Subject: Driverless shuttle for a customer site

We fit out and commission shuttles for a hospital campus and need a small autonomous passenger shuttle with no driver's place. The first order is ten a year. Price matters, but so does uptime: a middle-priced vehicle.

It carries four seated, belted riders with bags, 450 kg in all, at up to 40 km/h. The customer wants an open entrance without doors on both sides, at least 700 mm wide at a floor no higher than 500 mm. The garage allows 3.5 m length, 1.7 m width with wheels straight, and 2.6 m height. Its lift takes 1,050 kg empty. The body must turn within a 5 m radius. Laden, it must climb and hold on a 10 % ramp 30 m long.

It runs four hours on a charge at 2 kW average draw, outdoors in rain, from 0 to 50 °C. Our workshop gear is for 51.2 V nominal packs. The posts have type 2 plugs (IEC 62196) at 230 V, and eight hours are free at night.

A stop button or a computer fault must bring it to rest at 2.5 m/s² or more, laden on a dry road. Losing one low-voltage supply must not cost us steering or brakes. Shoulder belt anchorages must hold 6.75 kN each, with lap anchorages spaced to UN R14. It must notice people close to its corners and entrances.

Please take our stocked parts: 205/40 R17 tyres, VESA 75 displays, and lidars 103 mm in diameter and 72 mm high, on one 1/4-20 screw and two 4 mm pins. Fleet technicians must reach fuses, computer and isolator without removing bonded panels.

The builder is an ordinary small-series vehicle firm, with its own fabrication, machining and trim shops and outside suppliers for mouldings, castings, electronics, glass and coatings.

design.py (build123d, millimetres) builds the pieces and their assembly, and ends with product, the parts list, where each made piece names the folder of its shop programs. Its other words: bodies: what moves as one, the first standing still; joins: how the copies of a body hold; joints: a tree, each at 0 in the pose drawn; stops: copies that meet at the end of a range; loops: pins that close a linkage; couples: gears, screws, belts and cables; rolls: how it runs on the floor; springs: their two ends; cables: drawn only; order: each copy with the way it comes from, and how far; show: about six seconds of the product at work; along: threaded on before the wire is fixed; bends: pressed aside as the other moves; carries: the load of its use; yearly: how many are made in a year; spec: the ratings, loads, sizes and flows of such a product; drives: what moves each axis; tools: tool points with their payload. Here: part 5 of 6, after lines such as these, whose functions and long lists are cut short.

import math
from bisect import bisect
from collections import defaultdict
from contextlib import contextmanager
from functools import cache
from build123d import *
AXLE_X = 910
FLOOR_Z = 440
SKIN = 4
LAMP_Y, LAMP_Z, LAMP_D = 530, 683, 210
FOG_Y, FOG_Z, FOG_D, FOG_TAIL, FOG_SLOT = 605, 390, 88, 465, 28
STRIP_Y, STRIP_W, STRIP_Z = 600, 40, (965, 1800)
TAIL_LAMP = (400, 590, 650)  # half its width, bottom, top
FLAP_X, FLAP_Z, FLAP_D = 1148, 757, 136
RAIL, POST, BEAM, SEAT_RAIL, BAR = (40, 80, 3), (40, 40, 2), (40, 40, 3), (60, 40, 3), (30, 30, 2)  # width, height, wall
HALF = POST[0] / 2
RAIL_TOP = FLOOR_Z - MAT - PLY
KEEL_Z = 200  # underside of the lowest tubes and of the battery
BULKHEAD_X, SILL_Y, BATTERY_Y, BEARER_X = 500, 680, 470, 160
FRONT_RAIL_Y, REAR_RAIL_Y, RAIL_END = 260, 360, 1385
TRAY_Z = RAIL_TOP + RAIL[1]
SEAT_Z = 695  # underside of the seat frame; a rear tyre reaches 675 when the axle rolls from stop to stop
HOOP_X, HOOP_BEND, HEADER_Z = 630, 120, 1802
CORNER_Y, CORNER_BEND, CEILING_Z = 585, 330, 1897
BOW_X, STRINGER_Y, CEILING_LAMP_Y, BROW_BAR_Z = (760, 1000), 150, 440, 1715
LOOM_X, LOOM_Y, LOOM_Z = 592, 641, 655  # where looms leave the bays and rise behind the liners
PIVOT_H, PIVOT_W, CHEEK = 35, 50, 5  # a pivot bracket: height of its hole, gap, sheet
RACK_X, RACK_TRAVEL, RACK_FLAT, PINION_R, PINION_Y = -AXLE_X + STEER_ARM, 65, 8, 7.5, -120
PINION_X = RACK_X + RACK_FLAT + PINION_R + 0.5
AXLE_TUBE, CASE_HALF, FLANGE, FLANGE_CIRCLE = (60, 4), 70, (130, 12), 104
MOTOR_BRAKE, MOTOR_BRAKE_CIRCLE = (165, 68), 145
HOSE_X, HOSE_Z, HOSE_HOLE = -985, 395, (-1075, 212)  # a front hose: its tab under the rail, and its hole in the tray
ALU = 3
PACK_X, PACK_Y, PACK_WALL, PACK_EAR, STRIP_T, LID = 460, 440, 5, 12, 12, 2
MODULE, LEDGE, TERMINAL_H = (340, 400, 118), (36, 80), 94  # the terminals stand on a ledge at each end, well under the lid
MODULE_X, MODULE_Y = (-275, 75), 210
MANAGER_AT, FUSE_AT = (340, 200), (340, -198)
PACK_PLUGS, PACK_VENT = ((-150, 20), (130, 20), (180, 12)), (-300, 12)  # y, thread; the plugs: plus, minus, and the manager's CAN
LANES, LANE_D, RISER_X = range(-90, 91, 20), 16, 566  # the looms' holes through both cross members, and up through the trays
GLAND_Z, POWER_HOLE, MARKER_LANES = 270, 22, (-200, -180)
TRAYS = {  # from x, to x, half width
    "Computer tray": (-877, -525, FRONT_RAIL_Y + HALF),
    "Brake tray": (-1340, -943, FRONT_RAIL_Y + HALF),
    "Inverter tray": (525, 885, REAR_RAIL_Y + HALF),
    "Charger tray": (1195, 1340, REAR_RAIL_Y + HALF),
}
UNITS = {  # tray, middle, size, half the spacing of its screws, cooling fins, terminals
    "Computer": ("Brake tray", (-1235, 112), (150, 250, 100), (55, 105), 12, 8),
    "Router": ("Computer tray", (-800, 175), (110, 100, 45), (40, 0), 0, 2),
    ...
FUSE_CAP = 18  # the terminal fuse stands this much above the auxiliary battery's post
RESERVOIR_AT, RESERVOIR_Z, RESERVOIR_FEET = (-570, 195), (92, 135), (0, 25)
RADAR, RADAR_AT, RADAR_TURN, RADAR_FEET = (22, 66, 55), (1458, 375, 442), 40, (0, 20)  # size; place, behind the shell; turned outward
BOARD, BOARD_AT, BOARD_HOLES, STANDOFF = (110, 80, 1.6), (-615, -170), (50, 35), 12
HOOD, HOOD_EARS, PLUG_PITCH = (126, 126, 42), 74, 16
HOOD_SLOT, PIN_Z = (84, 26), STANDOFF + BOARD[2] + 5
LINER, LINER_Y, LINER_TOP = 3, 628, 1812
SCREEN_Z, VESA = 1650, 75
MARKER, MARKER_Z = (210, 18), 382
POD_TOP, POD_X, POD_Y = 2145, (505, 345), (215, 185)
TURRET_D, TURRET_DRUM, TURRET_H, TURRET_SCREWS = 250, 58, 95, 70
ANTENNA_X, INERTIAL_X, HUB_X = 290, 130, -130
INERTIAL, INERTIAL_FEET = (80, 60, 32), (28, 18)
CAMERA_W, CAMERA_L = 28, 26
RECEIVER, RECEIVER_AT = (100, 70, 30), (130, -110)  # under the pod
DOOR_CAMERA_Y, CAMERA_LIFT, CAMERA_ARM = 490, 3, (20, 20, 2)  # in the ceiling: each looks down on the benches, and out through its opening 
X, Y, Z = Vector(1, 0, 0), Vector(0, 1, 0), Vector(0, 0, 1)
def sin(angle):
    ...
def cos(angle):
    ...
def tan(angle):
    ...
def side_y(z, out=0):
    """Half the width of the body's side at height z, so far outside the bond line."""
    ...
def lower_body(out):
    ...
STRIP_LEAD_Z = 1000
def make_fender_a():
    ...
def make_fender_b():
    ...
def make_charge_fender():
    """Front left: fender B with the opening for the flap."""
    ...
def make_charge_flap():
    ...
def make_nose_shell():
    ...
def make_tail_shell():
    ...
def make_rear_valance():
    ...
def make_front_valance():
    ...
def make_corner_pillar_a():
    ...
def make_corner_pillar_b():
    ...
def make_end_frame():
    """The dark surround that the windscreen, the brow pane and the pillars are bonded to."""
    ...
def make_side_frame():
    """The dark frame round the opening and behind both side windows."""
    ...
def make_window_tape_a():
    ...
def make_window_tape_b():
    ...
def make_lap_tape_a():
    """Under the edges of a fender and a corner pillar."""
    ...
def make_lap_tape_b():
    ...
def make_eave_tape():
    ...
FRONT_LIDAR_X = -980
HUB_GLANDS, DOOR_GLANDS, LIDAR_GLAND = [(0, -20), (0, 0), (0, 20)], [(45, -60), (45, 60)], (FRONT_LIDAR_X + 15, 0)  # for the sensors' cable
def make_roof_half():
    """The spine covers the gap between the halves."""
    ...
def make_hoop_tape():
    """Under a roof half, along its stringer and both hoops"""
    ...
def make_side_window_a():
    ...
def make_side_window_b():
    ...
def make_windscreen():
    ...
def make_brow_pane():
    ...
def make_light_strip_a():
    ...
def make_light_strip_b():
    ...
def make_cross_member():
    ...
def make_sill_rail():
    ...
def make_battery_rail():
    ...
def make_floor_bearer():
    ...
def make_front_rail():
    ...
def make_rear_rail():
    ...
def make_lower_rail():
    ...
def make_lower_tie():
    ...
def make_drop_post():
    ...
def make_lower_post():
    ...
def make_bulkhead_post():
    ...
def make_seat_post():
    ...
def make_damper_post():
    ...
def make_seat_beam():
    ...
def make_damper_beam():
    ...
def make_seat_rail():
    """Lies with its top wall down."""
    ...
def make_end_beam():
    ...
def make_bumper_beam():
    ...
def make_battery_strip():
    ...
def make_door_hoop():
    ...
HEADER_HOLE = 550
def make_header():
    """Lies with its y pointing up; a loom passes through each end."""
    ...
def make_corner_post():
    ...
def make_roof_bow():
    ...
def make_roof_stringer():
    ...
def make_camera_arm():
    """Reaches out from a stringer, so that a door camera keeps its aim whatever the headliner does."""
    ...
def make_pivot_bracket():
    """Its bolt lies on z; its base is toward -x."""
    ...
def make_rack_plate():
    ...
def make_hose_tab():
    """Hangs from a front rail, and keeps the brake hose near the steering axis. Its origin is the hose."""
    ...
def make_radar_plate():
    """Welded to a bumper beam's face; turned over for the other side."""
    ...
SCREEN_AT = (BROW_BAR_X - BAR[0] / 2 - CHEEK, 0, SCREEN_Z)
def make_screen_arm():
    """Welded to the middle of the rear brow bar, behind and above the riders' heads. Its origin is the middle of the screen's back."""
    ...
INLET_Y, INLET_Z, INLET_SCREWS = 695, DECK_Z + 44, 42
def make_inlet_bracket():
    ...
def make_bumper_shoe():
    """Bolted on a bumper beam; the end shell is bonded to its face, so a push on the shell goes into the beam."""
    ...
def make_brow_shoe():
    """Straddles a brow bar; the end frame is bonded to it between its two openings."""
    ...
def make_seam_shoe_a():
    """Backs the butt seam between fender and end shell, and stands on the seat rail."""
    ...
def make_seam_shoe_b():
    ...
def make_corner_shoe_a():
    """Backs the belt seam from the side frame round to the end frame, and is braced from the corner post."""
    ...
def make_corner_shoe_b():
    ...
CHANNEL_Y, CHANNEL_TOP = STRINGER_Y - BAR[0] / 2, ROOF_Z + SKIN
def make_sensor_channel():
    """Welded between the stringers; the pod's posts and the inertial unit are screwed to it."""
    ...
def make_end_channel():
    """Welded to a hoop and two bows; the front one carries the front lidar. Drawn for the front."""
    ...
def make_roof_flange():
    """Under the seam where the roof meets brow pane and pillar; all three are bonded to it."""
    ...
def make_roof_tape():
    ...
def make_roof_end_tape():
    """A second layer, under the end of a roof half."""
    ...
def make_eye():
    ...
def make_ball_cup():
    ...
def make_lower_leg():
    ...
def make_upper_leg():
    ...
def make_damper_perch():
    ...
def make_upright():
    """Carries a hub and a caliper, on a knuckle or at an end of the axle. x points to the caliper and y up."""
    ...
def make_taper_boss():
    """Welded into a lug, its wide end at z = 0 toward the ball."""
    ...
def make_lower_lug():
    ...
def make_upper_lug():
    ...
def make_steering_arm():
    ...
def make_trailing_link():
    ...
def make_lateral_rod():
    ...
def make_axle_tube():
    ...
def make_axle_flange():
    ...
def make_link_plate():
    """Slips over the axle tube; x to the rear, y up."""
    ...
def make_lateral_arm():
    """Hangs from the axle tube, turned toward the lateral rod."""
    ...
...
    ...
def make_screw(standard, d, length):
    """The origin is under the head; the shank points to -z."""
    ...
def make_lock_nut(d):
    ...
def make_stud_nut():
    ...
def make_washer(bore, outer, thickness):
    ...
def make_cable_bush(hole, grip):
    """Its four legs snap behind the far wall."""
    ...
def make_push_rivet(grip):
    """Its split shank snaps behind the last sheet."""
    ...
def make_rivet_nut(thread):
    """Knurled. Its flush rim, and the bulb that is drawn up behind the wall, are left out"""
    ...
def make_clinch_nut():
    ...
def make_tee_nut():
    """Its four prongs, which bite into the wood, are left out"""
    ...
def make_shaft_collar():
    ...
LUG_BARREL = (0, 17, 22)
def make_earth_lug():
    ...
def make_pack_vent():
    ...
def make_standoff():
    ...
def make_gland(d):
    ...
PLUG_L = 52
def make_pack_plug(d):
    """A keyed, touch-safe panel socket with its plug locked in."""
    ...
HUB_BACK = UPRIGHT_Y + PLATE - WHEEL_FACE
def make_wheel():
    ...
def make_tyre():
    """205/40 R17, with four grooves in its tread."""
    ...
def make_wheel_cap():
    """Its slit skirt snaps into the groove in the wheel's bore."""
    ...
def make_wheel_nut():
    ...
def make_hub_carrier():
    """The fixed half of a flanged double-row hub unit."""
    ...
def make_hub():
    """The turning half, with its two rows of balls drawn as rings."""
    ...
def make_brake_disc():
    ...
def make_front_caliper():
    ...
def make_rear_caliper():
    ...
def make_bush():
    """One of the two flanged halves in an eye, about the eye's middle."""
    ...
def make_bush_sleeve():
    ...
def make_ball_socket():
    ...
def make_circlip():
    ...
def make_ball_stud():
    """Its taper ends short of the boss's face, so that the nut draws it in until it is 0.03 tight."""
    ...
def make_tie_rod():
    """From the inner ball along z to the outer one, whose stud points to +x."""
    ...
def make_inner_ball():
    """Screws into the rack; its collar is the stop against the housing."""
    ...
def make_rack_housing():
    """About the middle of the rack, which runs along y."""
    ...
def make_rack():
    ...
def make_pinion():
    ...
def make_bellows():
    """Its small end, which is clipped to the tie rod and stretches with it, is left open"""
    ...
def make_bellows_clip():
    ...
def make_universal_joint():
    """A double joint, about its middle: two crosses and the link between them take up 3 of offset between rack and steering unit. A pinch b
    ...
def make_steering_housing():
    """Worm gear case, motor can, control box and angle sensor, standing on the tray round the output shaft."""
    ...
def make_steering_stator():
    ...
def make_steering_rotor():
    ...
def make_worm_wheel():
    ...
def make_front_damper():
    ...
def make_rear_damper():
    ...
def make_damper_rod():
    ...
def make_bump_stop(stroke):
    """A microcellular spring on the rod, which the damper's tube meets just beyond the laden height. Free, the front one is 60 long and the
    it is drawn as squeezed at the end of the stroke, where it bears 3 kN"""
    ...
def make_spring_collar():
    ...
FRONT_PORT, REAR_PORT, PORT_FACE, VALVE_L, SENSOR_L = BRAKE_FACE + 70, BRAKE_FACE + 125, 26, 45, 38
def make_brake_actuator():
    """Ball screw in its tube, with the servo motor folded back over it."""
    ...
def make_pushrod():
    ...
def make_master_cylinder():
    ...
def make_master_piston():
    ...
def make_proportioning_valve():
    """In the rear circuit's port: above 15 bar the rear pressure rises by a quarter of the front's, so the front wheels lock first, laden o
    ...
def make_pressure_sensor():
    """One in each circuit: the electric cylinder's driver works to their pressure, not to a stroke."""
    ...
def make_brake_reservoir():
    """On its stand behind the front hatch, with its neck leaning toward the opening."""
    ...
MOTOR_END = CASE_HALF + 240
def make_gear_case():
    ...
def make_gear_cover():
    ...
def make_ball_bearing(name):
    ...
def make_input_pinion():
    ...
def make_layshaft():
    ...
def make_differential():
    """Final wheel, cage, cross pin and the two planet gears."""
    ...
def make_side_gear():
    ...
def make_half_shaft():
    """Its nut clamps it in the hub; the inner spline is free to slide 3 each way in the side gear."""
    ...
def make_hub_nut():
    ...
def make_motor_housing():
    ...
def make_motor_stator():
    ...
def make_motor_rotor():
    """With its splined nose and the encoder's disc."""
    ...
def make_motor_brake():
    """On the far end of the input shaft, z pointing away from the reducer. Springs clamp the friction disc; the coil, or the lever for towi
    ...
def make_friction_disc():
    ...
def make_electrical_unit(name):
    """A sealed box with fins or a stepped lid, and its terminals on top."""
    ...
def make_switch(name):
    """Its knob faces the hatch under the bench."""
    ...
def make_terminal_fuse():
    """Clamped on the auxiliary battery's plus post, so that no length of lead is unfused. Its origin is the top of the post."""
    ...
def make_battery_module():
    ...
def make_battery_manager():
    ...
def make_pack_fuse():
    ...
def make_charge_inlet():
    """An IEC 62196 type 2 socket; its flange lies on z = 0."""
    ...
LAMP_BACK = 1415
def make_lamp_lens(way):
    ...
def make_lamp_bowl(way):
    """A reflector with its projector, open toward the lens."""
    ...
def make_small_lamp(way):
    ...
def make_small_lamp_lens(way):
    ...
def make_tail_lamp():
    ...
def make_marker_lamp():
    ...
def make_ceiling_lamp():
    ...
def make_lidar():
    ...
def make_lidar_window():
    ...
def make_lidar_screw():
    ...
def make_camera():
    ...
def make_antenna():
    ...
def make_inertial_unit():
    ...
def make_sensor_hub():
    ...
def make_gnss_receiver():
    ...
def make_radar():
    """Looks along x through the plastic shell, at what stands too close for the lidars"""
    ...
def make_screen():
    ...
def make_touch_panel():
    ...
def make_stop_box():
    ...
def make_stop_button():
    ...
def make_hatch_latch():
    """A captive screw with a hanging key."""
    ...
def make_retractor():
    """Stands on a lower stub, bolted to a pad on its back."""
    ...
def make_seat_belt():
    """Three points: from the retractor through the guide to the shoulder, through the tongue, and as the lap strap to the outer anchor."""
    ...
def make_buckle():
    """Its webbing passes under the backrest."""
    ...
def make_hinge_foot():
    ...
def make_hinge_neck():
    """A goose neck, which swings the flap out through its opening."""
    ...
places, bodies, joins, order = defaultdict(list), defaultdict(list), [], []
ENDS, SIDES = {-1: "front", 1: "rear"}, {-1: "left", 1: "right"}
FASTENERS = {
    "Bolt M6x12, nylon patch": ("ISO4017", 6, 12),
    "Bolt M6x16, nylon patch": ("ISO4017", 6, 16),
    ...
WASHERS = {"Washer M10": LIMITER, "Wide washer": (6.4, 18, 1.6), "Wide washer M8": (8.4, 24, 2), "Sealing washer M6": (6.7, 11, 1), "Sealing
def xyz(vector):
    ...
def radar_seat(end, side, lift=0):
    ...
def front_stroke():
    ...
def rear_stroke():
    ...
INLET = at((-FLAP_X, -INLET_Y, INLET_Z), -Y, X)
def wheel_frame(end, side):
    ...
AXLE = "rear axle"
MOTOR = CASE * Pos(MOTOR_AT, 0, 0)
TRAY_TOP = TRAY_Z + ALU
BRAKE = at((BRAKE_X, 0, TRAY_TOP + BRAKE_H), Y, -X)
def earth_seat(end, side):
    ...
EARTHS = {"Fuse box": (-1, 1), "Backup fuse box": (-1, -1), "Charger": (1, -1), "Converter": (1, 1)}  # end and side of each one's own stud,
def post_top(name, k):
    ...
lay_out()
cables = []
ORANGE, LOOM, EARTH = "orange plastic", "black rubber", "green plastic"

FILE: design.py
LANE_Z, UNDER_TRAYS, OVER_UNITS = RAIL_TOP - RAIL[1] / 2, TRAY_Z - 25, SEAT_Z - 12
TRAY_GAP = -AXLE_X  # looms rise between the two front trays


def lead(d, finish, *points):
    """Straight runs with rounded corners. A point on a moving body is (body, point)."""
    bodies_, spots = zip(*[(p[0], Vector(p[1])) if isinstance(p, tuple) and isinstance(p[0], str) else ("chassis", Vector(p)) for p in points])
    runs = [b - a for a, b in zip(spots, spots[1:])]
    through = [(bodies_[0], spots[0], runs[0])]
    for k, (back, on) in enumerate(zip(runs, runs[1:]), 1):
        reach = min(4 * d * tan(back.get_angle(on) / 2) + 2, back.length * (0.95 if k == 1 else 0.48), on.length * (0.95 if k == len(runs) - 1 else 0.48))
        through += [(bodies_[k], spots[k] - back.normalized() * reach, back), (bodies_[k], spots[k] + on.normalized() * reach, on)]
    through.append((bodies_[-1], spots[-1], runs[-1]))
    cables.append({"d": d, "finish": finish, "through": [[body, xyz(spot), xyz(way.normalized())] for body, spot, way in through]})


def terminal(name, k, level, lift=0):
    """A unit's terminal, and the corner above it."""
    x, y, z = post_top(name, k)
    return [(x, y, z + lift), (x, y, level)]


def servo_plug(along):
    """On the driver of the brake cylinder."""
    return (BRAKE * Pos(-28, 60, along)).position


def link(d, finish, level, start, end, *via):
    lead(d, finish, *terminal(*start, level), *[(x, y, level) for x, y in via], *terminal(*end, level)[::-1])


def header_pin(k, side):
    """A plug of the body controller, and the corner outside the hood; side 1 is toward the computer."""
    x, z = BOARD_AT[0] + (k - 2) * PLUG_PITCH, TRAY_Z + PIN_Z
    return [(x, BOARD_AT[1] + side * (BOARD[1] / 2 - 4), z), (x, BOARD_AT[1] + side * (HOOD[1] / 2 + 33), z)]


def rearward(lane, level):
    """Under the floor, and up into the rear bay."""
    y = LANES[lane]
    return [(-RISER_X, y, LANE_Z), (RISER_X, y, LANE_Z), (RISER_X, y, level)]


def from_controller(k, lane, level):
    pin, corner = header_pin(k, 1)
    return [pin, corner, (min(corner[0], -RISER_X - 42), corner[1], TRAY_TOP + 85), (-RISER_X, LANES[lane], TRAY_TOP + 85), *rearward(lane, level)]


def from_the_nose(lane, high, level):
    y = LANES[lane]
    return [(TRAY_GAP, y, high), (TRAY_GAP, y, UNDER_TRAYS), (-700, y, UNDER_TRAYS), (-600, y, LANE_Z), *rearward(lane, level)[1:]]


def route_traction():
    top, (length, width, _) = KEEL_Z + ALU + TERMINAL_H - 6, MODULE
    near, far, inner, outer = MODULE_X[0] + length / 2 - 9, MODULE_X[1] - length / 2 + 9, MODULE_Y - width / 2 + 21, MODULE_Y + width / 2 - 30
    lead(12, ORANGE, (MODULE_X[0] - length / 2 + 18, -inner, top), (MODULE_X[0] - length / 2 + 18, inner, top))
    for side in SIDES:
        lead(12, ORANGE, (near, side * outer, top), (far, side * outer, top))
    for side, y in ((-1, FUSE_AT[1] - 58), (1, MANAGER_AT[1] + 120)):
        lead(12, ORANGE, (MODULE_X[1] + length / 2 - 9, side * outer, top), (FUSE_AT[0], side * outer, top - 10), (FUSE_AT[0], y, GLAND_Z + 6))
    for k, (x, side) in enumerate((x, side) for x in MODULE_X for side in SIDES):  # cell taps and thermistors
        z, port = top + 16 + 4 * (k // 2), MANAGER_AT[0] - 40 + 20 * k
        lead(4, LOOM, (x, side * (MODULE_Y - width / 2), z), (x, -side * 4, z), (port, -side * 4, z), (port, MANAGER_AT[1] - 90, z), (port, MANAGER_AT[1] - 90, KEEL_Z + ALU + 90))
    starts = FUSE_AT[0] + 10, MANAGER_AT[0] + 65, MANAGER_AT[0] + 65
    for x, (y, _), d, finish, end in zip(starts, PACK_PLUGS, (14, 14, 6), (ORANGE, ORANGE, LOOM), (("Isolator", 0), ("Inverter", 1), ("Inverter", 3))):
        lead(d, finish, (x, y, GLAND_Z), (PACK_X - 8, y, GLAND_Z))
        lead(d, finish, (PACK_X + PLUG_L, y, GLAND_Z), (RISER_X, y, GLAND_Z), (RISER_X, y, 640), *terminal(*end, 640)[::-1])
    link(14, ORANGE, 632, ("Isolator", 1), ("Contactor", 3))
    link(14, ORANGE, 690, ("Contactor", 0), ("Inverter", 0))
    for k, x in enumerate((-28, 0, 28)):
        stud = lambda out: (AXLE, (MOTOR * Pos(x, -114 - out, MOTOR_END - 60)).position)
        lead(12, ORANGE, *terminal("Inverter", 6 + k, 645), (900 + 20 * k, 60 - 20 * k, 645), stud(90), stud(0))
    encoder = lambda x, out: (AXLE, (MOTOR * Pos(x, -40 - out, MOTOR_END - 4)).position)
    lead(6, LOOM, *terminal("Inverter", 5, 625), (880, 200, 625), encoder(0, 110), encoder(0, 0))
    link(5, LOOM, 655, ("Charger", 4), ("Inverter", 9), (1130, -200), (1130, 0))  # CAN, which the inverter passes on to the battery manager
    link(9, ORANGE, 660, ("Contactor", 1), ("Branch fuses", 0))
    link(9, ORANGE, 650, ("Inverter", 2), ("Branch fuses", 1))
    link(9, ORANGE, 630, ("Charger", 0), ("Branch fuses", 2), (900, -304))
    link(9, ORANGE, 620, ("Converter", 0), ("Branch fuses", 3), (1100, -60))
    for unit, k, d, level in (("Fuse box", 0, 10, 610), ("Backup fuse box", 0, 10, 670), ("Charger", 2, 6, 640), ("Converter", 2, 10, 620)):
        x, y, z = (earth_seat(*EARTHS[unit]) * Pos(LUG_BARREL)).position
        lead(d, EARTH, *terminal(unit, k, level), (x, y, level), (x, y, z))
    inlet = (INLET * Pos(0, -24, CHEEK - 48)).position
    lead(10, ORANGE, *terminal("Charger", 1, OVER_UNITS), (UNITS["Charger"][1][0], LANES[3], OVER_UNITS), *from_the_nose(3, LOOM_Z, OVER_UNITS)[::-1], (-FLAP_X, LANES[3], LOOM_Z), (-FLAP_X, -LOOM_Y, LOOM_Z),
         (-FLAP_X, -LOOM_Y, INLET_Z - 42), inlet)


def route_low_voltage():
    lead(12, LOOM, *terminal("Fuse box", 6, 610), *from_the_nose(6, 610, OVER_UNITS), (1190, LANES[6], OVER_UNITS), *terminal("Converter", 1, OVER_UNITS)[::-1])
    for k, lift, y, level, end in ((1, FUSE_CAP, -205, 660, ("Master switch", 0)), (0, 0, 20, 646, ("Backup fuse box", 1))):
        lead(12, LOOM, *terminal("Auxiliary battery", k, 712, lift), (-1110, y, 712), (-990, y, level), (-760, y, level), *terminal(*end, level)[::-1])
    link(12, LOOM, 700, ("Master switch", 1), ("Backup fuse box", 7))
    link(10, LOOM, 600, ("Fuse box", 1), ("Battery separator", 0))
    link(10, LOOM, 712, ("Battery separator", 1), ("Backup fuse box", 5))
    link(6, LOOM, 630, ("Fuse box", 2), ("Safety relay", 0))
    link(6, LOOM, 630, ("Backup fuse box", 8), ("Safety relay", 8))
    link(10, LOOM, OVER_UNITS, ("Fuse box", 3), ("Computer", 0))
    link(10, LOOM, OVER_UNITS, ("Backup fuse box", 2), ("Computer", 7))
    link(5, LOOM, 674, ("Computer", 5), ("Safety relay", 7))  # the watchdog's pulses
    link(6, LOOM, 635, ("Computer", 1), ("Router", 1), (-900, -2))
    for start, along in ((("Fuse box", 4), 125), (("Backup fuse box", 4), 160)):
        box = (PINION_X + 25, PINION_Y + along, TRAY_TOP + 50)
        lead(10, LOOM, *terminal(*start, 635), (*box[:2], 635), box)
    for d, unit, k, along, level in ((10, "Fuse box", 5, -155, 645), (10, "Backup fuse box", 3, -138, 665), (5, "Safety relay", 1, -120, 655)):  # both supplies; the stop input
        servo = servo_plug(along)
        lead(d, LOOM, *terminal(unit, k, level), (-830, servo.Y, level), (-930, servo.Y, servo.Z), servo)
    pin, corner = header_pin(0, 1)
    lead(7, LOOM, *terminal("Backup fuse box", 9, 640), (corner[0], corner[1], 640), corner, pin)
    pin, corner = header_pin(1, 1)
    lead(5, LOOM, *terminal("Computer", 2, 630), (-900, -2, 630), (corner[0], corner[1], 630), corner, pin)
    for shift in (-2.1, 2.1):  # one lead for each winding of the motor brake
        coil = lambda out: (AXLE, (MOTOR * Pos(0, 0, -CASE_HALF - 50)).position + Vector(-1, 0, 1).normalized() * (MOTOR_BRAKE[0] / 2 + out) + Y * shift)
        run = [Vector(spot) + Y * shift for spot in (*terminal("Safety relay", 5, 630), *from_the_nose(9, 630, 0)[:-1])]
        run += [Vector(spot) + (Y + Z) * shift for spot in ((650, LANES[9], LANE_Z), (720, 20, 440), (790, -120, 470))]
        lead(4, LOOM, *run, coil(45), coil(0))
    for start, shift, y, end in ((("Safety relay", 6), -2.6, -304, ("Charger", 3)), (("Master switch", 2), 2.6, 50, ("Converter", 3))):  # drive inhibit; the converter's enable
        run = [Vector(spot) + Y * shift for spot in (*from_the_nose(8, 620, 668), (900, LANES[8], 668))]
        lead(5, LOOM, *terminal(*start, 620), *run, (1150, y, 668), *terminal(*end, 668)[::-1])
    for end, unit, k in ((-1, "Computer", 6), (1, "Inverter", 10)):
        top = lambda side, dy, z: [radar_seat(end, side, RADAR[2]).position + Y * dy, (end * RADAR_AT[0], side * RADAR_AT[1] + dy, z)]
        lead(4, LOOM, *terminal(unit, k, 660), (end * RADAR_AT[0], 15, 660), (end * RADAR_AT[0], 15, 570), *top(1, 4, 570)[::-1])
        lead(4, LOOM, *top(1, -4, 540), *top(-1, 0, 540)[::-1])
    lead(6, LOOM, *from_controller(2, 0, 625), *terminal("Inverter", 4, 625)[::-1])
    lead(5, LOOM, *terminal("Safety relay", 4, 650), *from_the_nose(5, 650, 615), *terminal("Contactor", 2, 615)[::-1])
    rise = lambda end, side, x, z: [(end * x, side * LOOM_Y, LOOM_Z), (end * x, side * LOOM_Y, z - 60)]
    behind = lambda x, side, z: [(x, side * (LOOM_Y + 14), z), (x, side * LINER_Y, z)]
    lead(5, LOOM, *terminal("Safety relay", 3, 640), *from_the_nose(4, 640, LOOM_Z), (LOOM_X, -60, LOOM_Z), *rise(1, -1, LOOM_X, STOP_AT[1]), *behind(STOP_AT[0], -1, STOP_AT[1]))
    lead(5, LOOM, *terminal("Safety relay", 2, LOOM_Z), (-LOOM_X - 50, 235, LOOM_Z), (-LOOM_X - 10, 255, LOOM_Z), *rise(-1, 1, LOOM_X + 10, STOP_AT[1]), *behind(-STOP_AT[0], 1, STOP_AT[1]))
    lead(5, LOOM, *terminal("Computer", 3, LOOM_Z), (-900, -2, LOOM_Z), (-LOOM_X - 10, -100, LOOM_Z), *rise(-1, -1, LOOM_X + 10, TOUCH_AT[1]), *behind(TOUCH_AT[0], -1, TOUCH_AT[1]))


def to_the_ceiling(end, side, x):
    """Out of a bay, up behind the liner and through the header."""
    y = lambda z: side * side_y(z, -SKIN - HALF)
    return [(end * x, side * 200, LOOM_Z), (end * x, side * LOOM_Y, LOOM_Z), (end * x, side * LOOM_Y, 1600), (end * x, y(1730), 1730), (end * HEADER_HOLE, y(1765), 1765),
            (end * HEADER_HOLE, y(1845), 1845), (end * HEADER_HOLE, side * 590, LOFT_Z)]


LOFT_Z = CEILING_Z + 9  # between headliner and hoops

def route_roof():
    over_bows, hub_top = CEILING_Z + BAR[1] + 10, SPINE_Z + 36
    port = lambda x, y, level: [(HUB_X + x, y, hub_top), (HUB_X + x, y, level)]
    down_the_hole = lambda y, level: [(0, y, level), (0, y, LOFT_Z)]
    lead(7, LOOM, *terminal("Computer", 4, LOOM_Z), (-900, -2, LOOM_Z), *to_the_ceiling(-1, -1, LOOM_X - 4), *down_the_hole(HUB_GLANDS[0][1], hub_top + 40)[::-1], *port(35, HUB_GLANDS[0][1], hub_top + 40)[::-1])
    front = Pos(FRONT_LIDAR_X, 0, SPINE_Z) * WEDGE_TOP.location
    lead(6, LOOM, *port(35, 0, hub_top + 30), *down_the_hole(0, hub_top + 30), (-HOOP_X - 45, 0, LOFT_Z), (-BOW_X[0] + 40, 0, over_bows), (-BOW_X[0] - 40, 0, over_bows), (-880, 0, LOFT_Z),
         (*LIDAR_GLAND, LOFT_Z), (*LIDAR_GLAND, SPINE_Z + 25), (front * Pos(30, 0, -35)).position, (front * Pos(30, 0, 0)).position)
    x, y = SCREEN_AT[0] - 15, -100
    lead(6, LOOM, *port(35, HUB_GLANDS[2][1], hub_top + 35), *down_the_hole(HUB_GLANDS[2][1], hub_top + 35), (HOOP_X - 100, y, LOFT_Z), (HOOP_X + 45, y, LOFT_Z), (BOW_X[0] - 40, y, over_bows), (BOW_X[1] + 40, y, over_bows),
         (1200, y, 1880), (x, y, 1800), (x, y, SCREEN_Z + 97.5))
    lead(6, LOOM, *port(20, 0, POD_TOP - 50), (12, 0, POD_TOP - 50), (12, 0, POD_TOP + 20), (30, 0, POD_TOP + 55), (30, 0, POD_TOP + TURRET_H))
    for k in range(4):
        out = Vector(cos(90 * k), sin(90 * k))
        near, top = out * 20, Z * (POD_TOP + CAMERA_Z)
        lead(3, LOOM, *port(0, 30 * k - 45, POD_TOP - 70), near + Z * (POD_TOP - 70), near + top, out * (CAMERA_AT - CAMERA_L) + top)
    socket = lambda x, y, level: [(RECEIVER_AT[0] + x, RECEIVER_AT[1] + y, z) for z in (SPINE_Z + RECEIVER[2], level)]
    for end in ENDS:  # coaxial
        x = end * (ANTENNA_X - 90)
        lead(3, LOOM, *socket(end * 35, 0, hub_top + 20), (x, RECEIVER_AT[1], hub_top + 20), (x, 0, SPINE_Z + 8), (x + end * 30, 0, SPINE_Z + 8))
    lead(5, LOOM, *socket(0, 20, hub_top + 30), *port(-35, -60, hub_top + 30)[::-1])
    for side, (x, y) in zip(SIDES, DOOR_GLANDS):
        lead(3, LOOM, *port(35, y, hub_top + 20), (x, y, hub_top + 20), (x, y, LOFT_Z + 6), (x, side * DOOR_CAMERA_Y, LOFT_Z + 6), (CAMERA_W / 2, side * DOOR_CAMERA_Y, LOFT_Z + 6))
    lead(4, LOOM, *port(35, 40, hub_top + 25), (INERTIAL_X, 25, hub_top + 25), (INERTIAL_X, 25, CHANNEL_TOP + INERTIAL[2]))


def route_lamps():
    def from_far_pin(k):
        pin, corner = header_pin(k, -1)
        return [pin, corner, (corner[0], corner[1], LOOM_Z)]

    def strip_back(end, side):
        """Behind the hole in the shell."""
        point = max(lower_body(SKIN).find_intersection_points(Axis((0, STRIP_Y, STRIP_LEAD_Z), X)), key=lambda hit: hit[0].X)[0]
        return [(end * (RAIL_END + 22), side * STRIP_Y, 820), (end * (RAIL_END + 22), side * STRIP_Y, STRIP_LEAD_Z), (end * point.X, side * STRIP_Y, STRIP_LEAD_Z)]

    for k, side in enumerate(SIDES):
        back = lambda dy, dz: [(-RAIL_END - 8, side * (LAMP_Y + dy), LAMP_Z + dz), (-LAMP_BACK, side * (LAMP_Y + dy), LAMP_Z + dz)]
        level = LOOM_Z + 8 * k
        lead(6, LOOM, *from_far_pin(k)[:2], (header_pin(k, -1)[1][0], -248, level), (-820, -228, level), (-1100, -228, level), (-1150, -248, level), (-1325, -248, level), (-1325, side * 215, level - 20), (-1400, side * 215, 640), (-1400, side * 330, 640),
             (-1360, side * (LAMP_Y - 30), 640), (-LAMP_BACK, side * (LAMP_Y - 30), 640))
        lead(4, LOOM, (-LAMP_BACK, side * LAMP_Y, 630), (-1370, side * LAMP_Y, 630), (-1370, side * FOG_Y, FOG_Z), (-1395, side * FOG_Y, FOG_Z))
        lead(4, LOOM, back(0, 50)[1], back(0, 50)[0], *strip_back(-1, side))
    tail = max(lower_body(SKIN).find_intersection_points(Axis((0, 0, sum(TAIL_LAMP[1:]) / 2), X)), key=lambda hit: hit[0].X)[0]
    for k, shift in ((3, 2.6), (4, -2.6)):  # tail and stop lamp; indicators
        run = [*from_controller(k, 1, tail.Z), (1450, LANES[1], tail.Z), (1490, 0, tail.Z + 3), tail + Z * 3]
        lead(5, LOOM, *run[:3], *[Vector(spot) + Y * shift for spot in run[3:]])
    for side in SIDES:
        hole = Vector(0, side * 3, -3)
        lead(4, LOOM, tail + hole, tail + hole - X * 50, (1480, side * 400, 700), *strip_back(1, side))
    lead(5, LOOM, *from_far_pin(2), (-LOOM_X + 8, -100, LOOM_Z), *to_the_ceiling(-1, 1, LOOM_X - 4), (-80, CEILING_LAMP_Y + 2, LOFT_Z + 6), (0, CEILING_LAMP_Y + 2, LOFT_Z + 6), (0, CEILING_LAMP_Y + 2, CEILING_Z - LINER))
    lead(3, LOOM, *[(0, side * (CEILING_LAMP_Y - 3), z) for side, z in ((1, CEILING_Z - LINER), (1, LOFT_Z + 6))], (-40, 0, LOFT_Z + 6), (0, -CEILING_LAMP_Y, LOFT_Z + 6), (0, -CEILING_LAMP_Y, CEILING_Z - LINER))
    marker = (SILL_FACE.location * Pos(0, MARKER_Z - FLOOR_Z)).position
    for side, y in zip(SIDES, MARKER_LANES):
        pin, corner = [(x + 1.6 * side, *rest) for x, *rest in header_pin(3, -1)]
        lead(3, LOOM, pin, corner, (*corner[:2], TRAY_TOP + 55), (-BULKHEAD_X, y, TRAY_TOP + 55), (-BULKHEAD_X, y, 460), (-550, y, 440), (-550, y, LANE_Z), (-60, y, LANE_Z), (0, y, LANE_Z - 14),
             (0, side * 300, LANE_Z - 14), (0, side * 400, LANE_Z), (0, -side * marker.Y, LANE_Z))


def route_brakes():
    port = lambda z, out: (BRAKE * Pos(PORT_FACE + out, 0, z)).position
    union = lambda end, side, out: (wheel_frame(end, side) * Pos(112, (29 + out) * -end * side, HUB_BACK - 25)).position
    for side in SIDES:
        knuckle, (x, y) = f"{SIDES[side]} knuckle", HOSE_HOLE
        pipe = [port(FRONT_PORT, 0), port(FRONT_PORT, 39), (x, FRONT_PORT + 65 * side, 535), (x, side * y, 535), (x, side * y, HOSE_Z), (HOSE_X, side * y, HOSE_Z), (HOSE_X, side * 310, HOSE_Z)]
        slack = (HOSE_X - 35, side * 400, 280), (knuckle, (HOSE_X - 40, side * 540, 385))  # for full lock, and 60 clear of the tyre there
        lead(8, LOOM, *pipe, *slack, (knuckle, union(-1, side, 40)), (knuckle, union(-1, side, 0)))
    for z, out, along in ((FRONT_PORT, 17, -80), (REAR_PORT, 23, -95)):
        plug, servo = (BRAKE * Pos(-PORT_FACE - SENSOR_L, 0, z)).position, servo_plug(along)
        lead(4, LOOM, plug, plug + X * out, (plug.X + out, servo.Y, plug.Z), (plug.X + out, servo.Y, servo.Z), servo)
    for z, dy in ((FRONT_PORT, 17), (REAR_PORT, 28)):
        inlet, (x, y), low = (BRAKE * Pos(-9, 30, z)).position, RESERVOIR_AT, TRAY_TOP + RESERVOIR_Z[0] + 12
        lead(10, LOOM, (x - 28, y + dy, low), (-860, y + dy, low - 8), (-940, inlet.Y, inlet.Z), inlet)
    # One hose serves the left rear caliper, and a second leads on along the axle to the right one; so for the parking motors.
    hose = [port(REAR_PORT, VALVE_L), port(REAR_PORT, VALVE_L + 35), (-1116, LANES[7], 655), *from_the_nose(7, 655, 0)[:-2]]
    parking = [*terminal("Backup fuse box", 6, 660), *from_the_nose(2, 660, 0)[:-2]]
    for start, depth, half, x in ((hose, 25, 23, 850), (parking, 60, 26, 838)):
        def along_the_axle(side, shift):
            end = lambda out: (wheel_frame(1, side) * Pos(112 + shift, -side * (half + out), HUB_BACK - depth)).position
            return [(AXLE, spot) for spot in ((x - 60, side * 90, 365 + shift), (x, side * 250, 350 + shift), (x, side * 405, 350 + shift), (x, side * 420, 425), (x + 10, side * 545, 425), end(80), end(0))]

        lead(6, LOOM, *start, (RISER_X + 60, start[-1][1], LANE_Z), (RISER_X + 130, -20, LANE_Z - 70), *along_the_axle(-1, -6))
        lead(6, LOOM, *along_the_axle(-1, 6)[::-1], *along_the_axle(1, 6))


route_traction()
route_low_voltage()
route_roof()
route_lamps()
route_brakes()


def copies(name, part):
    return [where * part for where in places[name]]


if __name__ == "__main__":
    assembly = Compound(children=[
        *copies("Sill rail", make_sill_rail()),  # Sill rail
        *copies("Cross member", make_cross_member()),  # Cross member
        *copies("Battery rail", make_battery_rail()),  # Battery rail
        *copies("Battery strip", make_battery_strip()),  # Battery strip
        *copies("Floor bearer", make_floor_bearer()),  # Floor bearer
        *copies("Drop post", make_drop_post()),  # Drop post
        *copies("Bulkhead post", make_bulkhead_post()),  # Bulkhead post
        *copies("Front rail", make_front_rail()),  # Front rail
        *copies("Seat post", make_seat_post()),  # Seat post
        *copies("Bumper beam", make_bumper_beam()),  # Bumper beam
        *copies("Seat beam", make_seat_beam()),  # Seat beam
        *copies("End beam", make_end_beam()),  # End beam
        *copies("Seat rail", make_seat_rail()),  # Seat rail
        *copies("Damper beam", make_damper_beam()),  # Damper beam
        *copies("Rear rail", make_rear_rail()),  # Rear rail
        *copies("Lower rail", make_lower_rail()),  # Lower rail
        *copies("Lower post", make_lower_post()),  # Lower post
        *copies("Pivot bracket", make_pivot_bracket()),  # Pivot bracket
        *copies("Lower tie", make_lower_tie()),  # Lower tie
        places["Rack plate"][0] * make_rack_plate(),  # Rack plate-1
        places["Inlet bracket"][0] * make_inlet_bracket(),  # Inlet bracket-1
        *copies("Clinch nut", make_clinch_nut()),  # Clinch nut
        *copies("Door hoop", make_door_hoop()),  # Door hoop
        *copies("Header", make_header()),  # Header
        *copies("Roof stringer", make_roof_stringer()),  # Roof stringer
        *copies("Corner post", make_corner_post()),  # Corner post
        *copies("Roof bow", make_roof_bow()),  # Roof bow
        places["Screen arm"][0] * make_screen_arm(),  # Screen arm-1
        *copies("Cable bush", make_cable_bush(LANE_D, RAIL[0])),  # Cable bush
        *copies("Rivet nut M6", make_rivet_nut(6)),  # Rivet nut M6
        *copies("Rivet nut M8", make_rivet_nut(8)),  # Rivet nut M8
        *copies("Front shield", make_front_shield()),  # Front shield
        *copies("Front service panel", make_front_service_panel()),  # Front service panel
        *copies("Wide washer", make_washer(*WASHERS["Wide washer"])),  # Wide washer
        *copies("Panel screw, nylon patch", make_screw(*FASTENERS["Panel screw, nylon patch"])),  # Panel screw, nylon patch
        *copies("Rear shield", make_rear_shield()),  # Rear shield
        *copies("Rear service panel", make_rear_service_panel()),  # Rear service panel
        *copies("Earth lug", make_earth_lug()),  # Earth lug
        *copies("Bolt M6x16, nylon patch", make_screw(*FASTENERS["Bolt M6x16, nylon patch"])),  # Bolt M6x16, nylon patch
        places["Rack housing"][0] * make_rack_housing(),  # Rack housing-1
        places["Rack"][0] * make_rack(),  # Rack-1
        places["Pinion"][0] * make_pinion(),  # Pinion-1
        *copies("Bolt M8x20, nylon patch", make_screw(*FASTENERS["Bolt M8x20, nylon patch"])),  # Bolt M8x20, nylon patch
        *copies("Bellows", make_bellows()),  # Bellows
        *copies("Bellows clip", make_bellows_clip()),  # Bellows clip
        places["Universal joint"][0] * make_universal_joint(),  # Universal joint-1
        *copies("Upright", make_upright()),  # Upright
        *copies("Lower lug", make_lower_lug()),  # Lower lug
        *copies("Upper lug", make_upper_lug()),  # Upper lug
        *copies("Steering arm", make_steering_arm()),  # Steering arm
        *copies("Hub carrier", make_hub_carrier()),  # Hub carrier
        *copies("Hub", make_hub()),  # Hub
        *copies("Bolt M12x25, nylon patch", make_screw(*FASTENERS["Bolt M12x25, nylon patch"])),  # Bolt M12x25, nylon patch
        *copies("Brake disc", make_brake_disc()),  # Brake disc
        *copies("Front caliper", make_front_caliper()),  # Front caliper
        *copies("Bolt M10x25, nylon patch", make_screw(*FASTENERS["Bolt M10x25, nylon patch"])),  # Bolt M10x25, nylon patch
        *copies("Tie rod", make_tie_rod()),  # Tie rod
        *copies("Inner ball", make_inner_ball()),  # Inner ball
        *copies("Tie rod stud", make_ball_stud()),  # Tie rod stud
        *copies("Lock nut M12", make_lock_nut(12)),  # Lock nut M12
        *copies("Ball cup", make_ball_cup()),  # Ball cup
        *copies("Lower leg", make_lower_leg()),  # Lower leg
        *copies("Eye", make_eye()),  # Eye
        *copies("Damper perch", make_damper_perch()),  # Damper perch
        *copies("Bush", make_bush()),  # Bush
        *copies("Bush sleeve", make_bush_sleeve()),  # Bush sleeve
        *copies("Ball socket", make_ball_socket()),  # Ball socket
        *copies("Ball stud", make_ball_stud()),  # Ball stud
        *copies("Circlip", make_circlip()),  # Circlip
        *copies("Front damper", make_front_damper()),  # Front damper
        *copies("Front damper rod", make_damper_rod()),  # Front damper rod
        *copies("Front spring", make_front_spring()),  # Front spring
        *copies("Spring collar", make_spring_collar()),  # Spring collar
        *copies("Pivot bolt", make_screw(*FASTENERS["Pivot bolt"])),  # Pivot bolt
        *copies("Upper leg", make_upper_leg()),  # Upper leg
        places["Differential"][0] * make_differential(),  # Differential-1
        places["Layshaft"][0] * make_layshaft(),  # Layshaft-1
        places["Input pinion"][0] * make_input_pinion(),  # Input pinion-1
        *copies("Differential bearing", make_ball_bearing("Differential bearing")),  # Differential bearing
        *copies("Layshaft bearing", make_ball_bearing("Layshaft bearing")),  # Layshaft bearing
        *copies("Input bearing", make_ball_bearing("Input bearing")),  # Input bearing
        *copies("Side gear", make_side_gear()),  # Side gear
        places["Gear case"][0] * make_gear_case(),  # Gear case-1
        places["Gear cover"][0] * make_gear_cover(),  # Gear cover-1
        places["Motor housing"][0] * make_motor_housing(),  # Motor housing-1
        places["Motor stator"][0] * make_motor_stator(),  # Motor stator-1
        places["Motor rotor"][0] * make_motor_rotor(),  # Motor rotor-1
        *copies("Motor bearing", make_ball_bearing("Input bearing")),  # Motor bearing
        *copies("Bolt M8x25, nylon patch", make_screw(*FASTENERS["Bolt M8x25, nylon patch"])),  # Bolt M8x25, nylon patch
        *copies("Axle tube", make_axle_tube()),  # Axle tube
        *copies("Axle flange", make_axle_flange()),  # Axle flange
        *copies("Link plate", make_link_plate()),  # Link plate
        places["Lateral arm"][0] * make_lateral_arm(),  # Lateral arm-1
        *copies("Half shaft", make_half_shaft()),  # Half shaft
        *copies("Rear caliper", make_rear_caliper()),  # Rear caliper
        *copies("Trailing link", make_trailing_link()),  # Trailing link
        places["Lateral rod"][0] * make_lateral_rod(),  # Lateral rod-1
        places["Stabiliser bar"][0] * make_stabiliser_bar(),  # Stabiliser bar-1
        *copies("Shaft collar", make_shaft_collar()),  # Shaft collar
        *copies("Set screw, nylon patch", make_screw(*FASTENERS["Set screw, nylon patch"])),  # Set screw, nylon patch
        *copies("Rear damper", make_rear_damper()),  # Rear damper
        *copies("Rear damper rod", make_damper_rod()),  # Rear damper rod
        *copies("Rear spring", make_rear_spring()),  # Rear spring
        places["Battery tray"][0] * make_battery_tray(),  # Battery tray-1
        places["Battery front wall"][0] * make_battery_front_wall(),  # Battery front wall-1
        places["Battery rear wall"][0] * make_battery_rear_wall(),  # Battery rear wall-1
        *copies("Battery rib", make_battery_rib()),  # Battery rib
        *copies("Battery module", make_battery_module()),  # Battery module
        *copies("Sealing washer M8", make_washer(*WASHERS["Sealing washer M8"])),  # Sealing washer M8
        places["Battery manager"][0] * make_battery_manager(),  # Battery manager-1
        places["Pack fuse"][0] * make_pack_fuse(),  # Pack fuse-1
        *copies("Sealing washer M6", make_washer(*WASHERS["Sealing washer M6"])),  # Sealing washer M6
        *copies("Bolt M6x12, nylon patch", make_screw(*FASTENERS["Bolt M6x12, nylon patch"])),  # Bolt M6x12, nylon patch
        *copies("Gland M12", make_gland(12)),  # Gland M12
        places["Pack vent"][0] * make_pack_vent(),  # Pack vent-1
        places["Battery gasket"][0] * make_battery_gasket(),  # Battery gasket-1
        *copies("Washer M10", make_washer(*WASHERS["Washer M10"])),  # Washer M10
        places["Battery lid"][0] * make_battery_lid(),  # Battery lid-1
        *copies("Bolt M10x20, nylon patch", make_screw(*FASTENERS["Bolt M10x20, nylon patch"])),  # Bolt M10x20, nylon patch
        places["Computer tray"][0] * make_computer_tray(),  # Computer tray-1
        *copies("Standoff", make_standoff()),  # Standoff
        places["Body controller"][0] * make_body_controller(),  # Body controller-1
        *copies("Board screw, nylon patch", make_screw(*FASTENERS["Board screw, nylon patch"])),  # Board screw, nylon patch
        places["Controller hood"][0] * make_controller_hood(),  # Controller hood-1
        places["Steering rotor"][0] * make_steering_rotor(),  # Steering rotor-1
        places["Worm wheel"][0] * make_worm_wheel(),  # Worm wheel-1
        places["Steering housing"][0] * make_steering_housing(),  # Steering housing-1
        places["Steering stator"][0] * make_steering_stator(),  # Steering stator-1
        places["Computer"][0] * make_electrical_unit("Computer"),  # Computer-1
        places["Router"][0] * make_electrical_unit("Router"),  # Router-1
        *copies("Tray bush 16", make_cable_bush(LANE_D, ALU)),  # Tray bush 16
        places["Brake tray"][0] * make_brake_tray(),  # Brake tray-1
        places["Brake bracket"][0] * make_brake_bracket(),  # Brake bracket-1
        places["Brake actuator"][0] * make_brake_actuator(),  # Brake actuator-1
        places["Pushrod"][0] * make_pushrod(),  # Pushrod-1
        places["Master piston"][0] * make_master_piston(),  # Master piston-1
        places["Master cylinder"][0] * make_master_cylinder(),  # Master cylinder-1
        places["Brake reservoir"][0] * make_brake_reservoir(),  # Brake reservoir-1
        *copies("Bolt M6x35", make_screw(*FASTENERS["Bolt M6x35"])),  # Bolt M6x35
        *copies("Lock nut M6", make_lock_nut(6)),  # Lock nut M6
        places["Auxiliary battery"][0] * make_electrical_unit("Auxiliary battery"),  # Auxiliary battery-1
        places["Fuse box"][0] * make_electrical_unit("Fuse box"),  # Fuse box-1
        places["Safety relay"][0] * make_electrical_unit("Safety relay"),  # Safety relay-1
        places["Inverter tray"][0] * make_inverter_tray(),  # Inverter tray-1
        places["Inverter"][0] * make_electrical_unit("Inverter"),  # Inverter-1
        places["Contactor"][0] * make_electrical_unit("Contactor"),  # Contactor-1
        places["Isolator"][0] * make_switch("Isolator"),  # Isolator-1
        places["Branch fuses"][0] * make_electrical_unit("Branch fuses"),  # Branch fuses-1
        *copies("Tray bush 22", make_cable_bush(POWER_HOLE, ALU)),  # Tray bush 22
        places["Charger tray"][0] * make_charger_tray(),  # Charger tray-1
        places["Charger"][0] * make_electrical_unit("Charger"),  # Charger-1
        places["Converter"][0] * make_electrical_unit("Converter"),  # Converter-1
        *copies("Seat base", make_seat_base()),  # Seat base
        *copies("Hatch", make_hatch()),  # Hatch
        *copies("Button screw, nylon patch", make_screw(*FASTENERS["Button screw, nylon patch"])),  # Button screw, nylon patch
        *copies("Hatch latch", make_hatch_latch()),  # Hatch latch
        places["Floor"][0] * make_floor(),  # Floor-1
        *copies("Floor screw", make_screw(*FASTENERS["Floor screw"])),  # Floor screw
        places["Floor mat"][0] * make_floor_mat(),  # Floor mat-1
        *copies("Sill", make_sill()),  # Sill
        *copies("Sill screw", make_screw(*FASTENERS["Sill screw"])),  # Sill screw
        *copies("Skirt", make_skirt()),  # Skirt
        *copies("Marker lamp", make_marker_lamp()),  # Marker lamp
        *copies("Deck", make_deck()),  # Deck
        *copies("Belt rail", make_belt_rail()),  # Belt rail
        *copies("Bench screw, nylon patch", make_screw(*FASTENERS["Bench screw, nylon patch"])),  # Bench screw, nylon patch
        *copies("Seat pan", make_seat_pan()),  # Seat pan
        *copies("Seat board", make_seat_board()),  # Seat board
        *copies("Back board", make_back_board()),  # Back board
        *copies("Seat foam", make_seat_foam()),  # Seat foam
        *copies("Seat cover", make_seat_cover()),  # Seat cover
        *copies("Back foam", make_back_foam()),  # Back foam
        *copies("Back cover", make_back_cover()),  # Back cover
        *copies("Buckle", make_buckle()),  # Buckle
        *copies("Seat belt", make_seat_belt()),  # Seat belt
        *copies("Armrest", make_armrest()),  # Armrest
        *copies("Armrest screw", make_screw(*FASTENERS["Armrest screw"])),  # Armrest screw
        *copies("Short tapping screw", make_screw(*FASTENERS["Short tapping screw"])),  # Short tapping screw
        *copies("Parcel shelf", make_parcel_shelf()),  # Parcel shelf
        *copies("Cove", make_cove()),  # Cove
        places["Left liner"][0] * make_left_liner(),  # Left liner-1
        *copies("Foot liner", make_foot_liner()),  # Foot liner
        *copies("Jamb A", make_jamb_a()),  # Jamb A
        *copies("Jamb B", make_jamb_b()),  # Jamb B
        *copies("Stop box", make_stop_box()),  # Stop box
        *copies("Stop button", make_stop_button()),  # Stop button
        places["Touch panel"][0] * make_touch_panel(),  # Touch panel-1
        places["Right liner"][0] * make_right_liner(),  # Right liner-1
        places["Headliner"][0] * make_headliner(),  # Headliner-1
        *copies("Ceiling lamp", make_ceiling_lamp()),  # Ceiling lamp
        places["Screen"][0] * make_screen(),  # Screen-1
        *copies("Screen screw, nylon patch", make_screw(*FASTENERS["Screen screw, nylon patch"])),  # Screen screw, nylon patch
        *copies("Arch liner B", make_arch_liner_b()),  # Arch liner B
        *copies("Arch liner A", make_arch_liner_a()),  # Arch liner A
        places["Charge inlet"][0] * make_charge_inlet(),  # Charge inlet-1
        *copies("Side frame", make_side_frame()),  # Side frame
        *copies("Roof half", make_roof_half()),  # Roof half
        places["Nose shell"][0] * make_nose_shell(),  # Nose shell-1
        places["Front valance"][0] * make_front_valance(),  # Front valance-1
        *copies("End frame", make_end_frame()),  # End frame
        places["Headlamp lens A"][0] * make_lamp_lens(-1),  # Headlamp lens A-1
        places["Headlamp bowl A"][0] * make_lamp_bowl(-1),  # Headlamp bowl A-1
        places["Small lamp A"][0] * make_small_lamp(-1),  # Small lamp A-1
        places["Headlamp lens B"][0] * make_lamp_lens(1),  # Headlamp lens B-1
        places["Headlamp bowl B"][0] * make_lamp_bowl(1),  # Headlamp bowl B-1
        places["Small lamp B"][0] * make_small_lamp(1),  # Small lamp B-1
        places["Charge fender"][0] * make_charge_fender(),  # Charge fender-1
        places["Hinge foot"][0] * make_hinge_foot(),  # Hinge foot-1
        places["Hinge neck"][0] * make_hinge_neck(),  # Hinge neck-1
        places["Charge flap"][0] * make_charge_flap(),  # Charge flap-1
        *copies("Corner pillar B", make_corner_pillar_b()),  # Corner pillar B
        *copies("Side window B", make_side_window_b()),  # Side window B
        *copies("Light strip B", make_light_strip_b()),  # Light strip B
        *copies("Fender A", make_fender_a()),  # Fender A
        *copies("Corner pillar A", make_corner_pillar_a()),  # Corner pillar A
        *copies("Side window A", make_side_window_a()),  # Side window A
        *copies("Light strip A", make_light_strip_a()),  # Light strip A
        *copies("Windscreen", make_windscreen()),  # Windscreen
        *copies("Brow pane", make_brow_pane()),  # Brow pane
        places["Tail shell"][0] * make_tail_shell(),  # Tail shell-1
        places["Rear valance"][0] * make_rear_valance(),  # Rear valance-1
        places["Tail lamp"][0] * make_tail_lamp(),  # Tail lamp-1
        places["Fender B"][0] * make_fender_b(),  # Fender B-1
        places["Roof spine"][0] * make_roof_spine(),  # Roof spine-1
        *copies("Pod post", make_pod_post()),  # Pod post
        *copies("Antenna", make_antenna()),  # Antenna
        places["Inertial unit"][0] * make_inertial_unit(),  # Inertial unit-1
        places["Sensor hub"][0] * make_sensor_hub(),  # Sensor hub-1
        places["Camera housing"][0] * make_camera_housing(),  # Camera housing-1
        *copies("Lidar", make_lidar()),  # Lidar
        *copies("Lidar window", make_lidar_window()),  # Lidar window
        *copies("Lidar screw", make_lidar_screw()),  # Lidar screw
        *copies("Camera", make_camera()),  # Camera
        places["Roof pod"][0] * make_roof_pod(),  # Roof pod-1
        *copies("Pod inset", make_pod_inset()),  # Pod inset
        places["Lidar wedge"][0] * make_lidar_wedge(),  # Lidar wedge-1
        *copies("Wheel", make_wheel()),  # Wheel
        *copies("Tyre", make_tyre()),  # Tyre
        *copies("Wheel nut", make_wheel_nut()),  # Wheel nut
        *copies("Wheel cap", make_wheel_cap()),  # Wheel cap
        *copies("Bolt M8x80, nylon patch", make_screw(*FASTENERS["Bolt M8x80, nylon patch"])),  # Bolt M8x80, nylon patch
        *copies("Flange bolt 10.9, nylon patch", make_screw(*FASTENERS["Flange bolt 10.9, nylon patch"])),  # Flange bolt 10.9, nylon patch
        *copies("Anchor bolt 10.9, nylon patch", make_screw(*FASTENERS["Anchor bolt 10.9, nylon patch"])),  # Anchor bolt 10.9, nylon patch
        *copies("Runner bolt 10.9, nylon patch", make_screw(*FASTENERS["Runner bolt 10.9, nylon patch"])),  # Runner bolt 10.9, nylon patch
        *copies("Bolt M6x20, nylon patch", make_screw(*FASTENERS["Bolt M6x20, nylon patch"])),  # Bolt M6x20, nylon patch
        *copies("Hose tab", make_hose_tab()),  # Hose tab
        *copies("Taper boss", make_taper_boss()),  # Taper boss
        *copies("Stud nut", make_stud_nut()),  # Stud nut
        *copies("Front bump stop", make_bump_stop(front_stroke())),  # Front bump stop
        *copies("Rear bump stop", make_bump_stop(rear_stroke())),  # Rear bump stop
        places["Proportioning valve"][0] * make_proportioning_valve(),  # Proportioning valve-1
        places["Motor brake"][0] * make_motor_brake(),  # Motor brake-1
        places["Friction disc"][0] * make_friction_disc(),  # Friction disc-1
        places["Lid liner"][0] * make_lid_liner(),  # Lid liner-1
        *copies("Pack plug M20", make_pack_plug(20)),  # Pack plug M20
        places["Pack plug M12"][0] * make_pack_plug(12),  # Pack plug M12-1
        places["Master switch"][0] * make_switch("Master switch"),  # Master switch-1
        *copies("Lead seal", make_lead_seal()),  # Lead seal
        *copies("Panel cleat", make_panel_cleat()),  # Panel cleat
        *copies("Damper post", make_damper_post()),  # Damper post
        *copies("Radar plate", make_radar_plate()),  # Radar plate
        *copies("Radar", make_radar()),  # Radar
        *copies("Bench runner", make_bench_runner()),  # Bench runner
        *copies("Bench post", make_bench_post()),  # Bench post
        *copies("Bench gusset", make_bench_gusset()),  # Bench gusset

        *copies("Crush tube", make_crush_tube()),  # Crush tube
        *copies("Anchor pad", make_anchor_pad()),  # Anchor pad
        *copies("Back shell", make_back_shell()),  # Back shell
        *copies("Arm pad", make_arm_pad()),  # Arm pad
        *copies("Retractor", make_retractor()),  # Retractor
        *copies("Arch rib", make_arch_rib()),  # Arch rib
        *copies("Seam shoe A", make_seam_shoe_a()),  # Seam shoe A
        *copies("Seam shoe B", make_seam_shoe_b()),  # Seam shoe B
        *copies("Corner shoe A", make_corner_shoe_a()),  # Corner shoe A
        *copies("Corner shoe B", make_corner_shoe_b()),  # Corner shoe B
        *copies("Bumper shoe", make_bumper_shoe()),  # Bumper shoe
        *copies("Brow shoe", make_brow_shoe()),  # Brow shoe
        *copies("End channel", make_end_channel()),  # End channel
        *copies("Roof flange", make_roof_flange()),  # Roof flange
        *copies("Roof tape", make_roof_tape()),  # Roof tape
        *copies("Hoop tape", make_hoop_tape()),  # Hoop tape
        *copies("Roof end tape", make_roof_end_tape()),  # Roof end tape
        *copies("Eave tape", make_eave_tape()),  # Eave tape
        *copies("Window tape A", make_window_tape_a()),  # Window tape A
        *copies("Window tape B", make_window_tape_b()),  # Window tape B
        *copies("Lap tape A", make_lap_tape_a()),  # Lap tape A
        *copies("Lap tape B", make_lap_tape_b()),  # Lap tape B
        *copies("Pane rivet", make_push_rivet(2 * SKIN)),  # Pane rivet
        *copies("Trim plug", make_push_rivet(LINER)),  # Trim plug
        *copies("Anchor stub", make_anchor_stub()),  # Anchor stub
        *copies("Guide cheek", make_guide_cheek()),  # Guide cheek
        *copies("Guide bar", make_guide_bar()),  # Guide bar
        *copies("Tee nut", make_tee_nut()),  # Tee nut
        *copies("Wide washer M8", make_washer(*WASHERS["Wide washer M8"])),  # Wide washer M8
        *copies("Bolt M8x70, nylon patch", make_screw(*FASTENERS["Bolt M8x70, nylon patch"])),  # Bolt M8x70, nylon patch
        *copies("Camera arm", make_camera_arm()),  # Camera arm
        *copies("Ceiling block", make_ceiling_block()),  # Ceiling block
        *copies("Hub nut", make_hub_nut()),  # Hub nut
        *copies("Pressure sensor", make_pressure_sensor()),  # Pressure sensor
        places["Backup fuse box"][0] * make_electrical_unit("Backup fuse box"),  # Backup fuse box-1
        places["Battery separator"][0] * make_electrical_unit("Battery separator"),  # Battery separator-1
        places["Terminal fuse"][0] * make_terminal_fuse(),  # Terminal fuse-1
        places["GNSS receiver"][0] * make_gnss_receiver(),  # GNSS receiver-1
        places["Spine tape"][0] * make_spine_tape(),  # Spine tape-1
        places["Sensor channel"][0] * make_sensor_channel(),  # Sensor channel-1
        places["Pod plate"][0] * make_pod_plate(),  # Pod plate-1
        places["Small lamp lens A"][0] * make_small_lamp_lens(-1),  # Small lamp lens A-1
        places["Small lamp lens B"][0] * make_small_lamp_lens(1),  # Small lamp lens B-1
    ])

STEEL, SHEET_ALU = "structural steel S355", "aluminium 5052-H32"
BODY_PAINT, BLACK, GREY, TINTED = "#3095bf paint", "black paint", "#9a9da0 plastic", "#2f5f55 clear"


def made(material, finish, *names):
    return {name: {"folder": name.lower().replace(" ", "_"), "material": material, "finish": finish} for name in names}


def bought(what, material, finish, grams):
    """The parts of one unit, each with its mass."""
    return {name: {"bought": what, "material": material, "finish": finish, "grams": mass} for name, mass in grams.items()}


def thread(d, start, end, male=False, pitch=None):
    coarse = {4: 0.7, 6: 1, 8: 1.25, 10: 1.5, 12: 1.75}
    return {"male": male, "d": d, "pitch": pitch or coarse[d], "from": xyz(start), "to": xyz(end)}


def tapped(d, spots, start, end):
    return [thread(d, (x, y, start), (x, y, end)) for x, y in spots]


pieces = {
    **made(STEEL, BLACK, "Sill rail", "Cross member", "Battery rail", "Battery strip", "Floor bearer", "Drop post", "Bulkhead post", "Front rail", "Rear rail", "Seat post",
           "Bumper beam", "Seat beam", "End beam", "Seat rail", "Damper beam", "Lower rail", "Lower post", "Lower tie", "Rack plate", "Inlet bracket", "Pivot bracket",
           "Door hoop", "Header", "Roof stringer", "Corner post", "Roof bow", "Screen arm", "Brake bracket", "Damper post", "Radar plate", "Arch rib", "End channel",
           "Sensor channel", "Roof flange", "Bench runner", "Bench post", "Bench gusset", "Crush tube", "Belt rail", "Anchor pad", "Anchor stub", "Guide cheek", "Guide bar",
           "Camera arm", "Side frame"),
    **made(STEEL, BLACK, "Upright", "Lower lug", "Upper lug", "Steering arm", "Ball cup", "Eye", "Lower leg", "Upper leg", "Damper perch", "Axle tube", "Axle flange",
           "Link plate", "Lateral arm", "Trailing link", "Lateral rod", "Taper boss", "Hose tab"),
    **made("spring steel", BLACK, "Front spring", "Rear spring", "Stabiliser bar"),
    **made(SHEET_ALU, "aluminium", "Battery tray", "Battery front wall", "Battery rear wall", "Battery rib", "Battery lid", "Pod plate", *TRAYS),
    **made("aluminium 6061-T6", "aluminium", "Pod post"),
    **made(SHEET_ALU, BLACK, "Sill"),
    **made(SHEET_ALU, BODY_PAINT, "Roof half", "Roof spine"),
    **made(SHEET_ALU, "#7d8084 paint", "Seat base", "Hatch", "Seat pan"),
    **made("ABS", BODY_PAINT, "Fender A", "Fender B", "Charge fender", "Nose shell", "Tail shell", "Corner pillar A", "Corner pillar B", "Roof pod", "Pod inset", "Skirt"),
    **made("ABS", BLACK, "End frame", "Front valance", "Rear valance"),
    **made("ABS", "black plastic", "Arch liner A", "Arch liner B", "Front shield", "Front service panel", "Rear shield", "Rear service panel", "Panel cleat"),
    **made("ABS", GREY, "Jamb A", "Jamb B", "Left liner", "Right liner", "Foot liner", "Cove", "Headliner", "Parcel shelf", "Back shell"),
    **made("plywood", "plywood", "Floor"),
    **made("plywood", "#7d8084 paint", "Deck", "Seat board", "Back board"),
    **made("plywood", "#e4e6e3 paint", "Armrest"),
    **made("foam", "#e8dfb8 plastic", "Seat foam", "Back foam"),
    **made("foam", "#85888c plastic", "Arm pad"),
    **made("leather", "#85888c plastic", "Seat cover", "Back cover"),
    **made("rubber", "#77797c plastic", "Floor mat"),
    **made("foam", "black rubber", "Battery gasket"),
    **made("PC V0", "black plastic", "Lid liner"),
    **made("PA12", BODY_PAINT, "Charge flap"),
    **made("PA12", "#c9ccd0 paint", "Camera housing", "Lidar wedge"),
    **made("PA12", GREY, "Controller hood", "Seam shoe A", "Seam shoe B", "Corner shoe A", "Corner shoe B", "Bumper shoe", "Brow shoe", "Ceiling block"),
    **made("FR4", "green plastic", "Body controller"),
    **{name: {"bought": f"{kind} {'M' * (kind != 'TAPPING')}{d}x{length}"} for name, (kind, d, length) in FASTENERS.items()},
    "Lock nut M6": {"bought": "ISO7040 M6"},
    "Clinch nut": {"bought": "CLINCH M6"},
    "Washer M10": {"bought": "ISO7089 M10"},
    **bought("knurled blind rivet nut M6, flush", "steel", "zinc steel", {"Rivet nut M6": 4}),
    **bought("knurled blind rivet nut M8, flush", "steel", "zinc steel", {"Rivet nut M8": 7}),
    **bought("bonded sealing washer M6", "steel", "zinc steel", {"Sealing washer M6": 0.4}),
    **bought("bonded sealing washer M8", "steel", "zinc steel", {"Sealing washer M8": 0.6}),
    **bought("pronged tee nut M8, barrel 10 x 15", "steel", "zinc steel", {"Tee nut": 8}),
    **bought("wide washer 8.4 x 24 x 2", "steel", "zinc steel", {"Wide washer M8": 6}),
    **bought("shaft collar DIN 705, 18", "steel", "zinc steel", {"Shaft collar": 50}),
    **bought("angled ring lug M6, 25 mm2, tinned", "copper", "steel", {"Earth lug": 12}),
    **bought("membrane vent M12 x 1.5", "PA6", "black plastic", {"Pack vent": 3}),
    "Lock nut M12": {"bought": "ISO7040 M12"},
    **bought("wide washer 6.4 x 18 x 1.6", "steel", "zinc steel", {"Wide washer": 3}),
    "Circlip": {"bought": "external circlip DIN 471, 40 x 1.75", "material": "spring steel", "finish": "blackened steel", "grams": 6, "flexible": True},
    **bought("snap bushing 16, grip 40", "PA6", "black plastic", {"Cable bush": 2.5}),
    **bought("snap bushing 16, grip 3", "PA6", "black plastic", {"Tray bush 16": 0.5}),
    **bought("snap bushing 22, grip 3", "PA6", "black plastic", {"Tray bush 22": 0.7}),
    **bought("push rivet 6, head 16, grip 8", "PA6", "#55585c plastic", {"Pane rivet": 0.5}),
    **bought("push rivet 6, head 16, grip 3", "PA6", "black plastic", {"Trim plug": 0.4}),
    "Standoff": {"bought": f"STANDOFF M3x{STANDOFF}"},
    **bought("single-pole power socket M20 x 1.5 with plug, 300 A, IP67", "PA6", "orange plastic", {"Pack plug M20": 110}),
    **bought("signal socket M12 x 1.5 with plug, IP67", "PA6", "black plastic", {"Pack plug M12": 25}),
    **bought("cable gland M12 x 1.5", "PA6", "black plastic", {"Gland M12": 4}),
    **bought("alloy wheel 17 x 7J ET40, 5 x 114.3", "aluminium A356", BLACK, {"Wheel": 8200}),
    **bought("tyre 205/40 R17", "rubber", "#3a393c plastic", {"Tyre": 8300}),
    **bought("wheel centre cap 67", "ABS", "chrome", {"Wheel cap": 25}),
    **bought("closed wheel nut M12 x 1.5", "steel", "chrome", {"Wheel nut": 45}),
    **bought("flanged hub bearing unit 5 x 114.3", "steel", "steel", {"Hub carrier": 1050, "Hub": 2300}),
    **bought("drilled brake disc 260 x 12", "cast iron", "steel", {"Brake disc": 4200}),
    **bought("floating brake caliper 48 with pads, 1500 N m", "aluminium A356", "dark grey paint", {"Front caliper": 2300}),
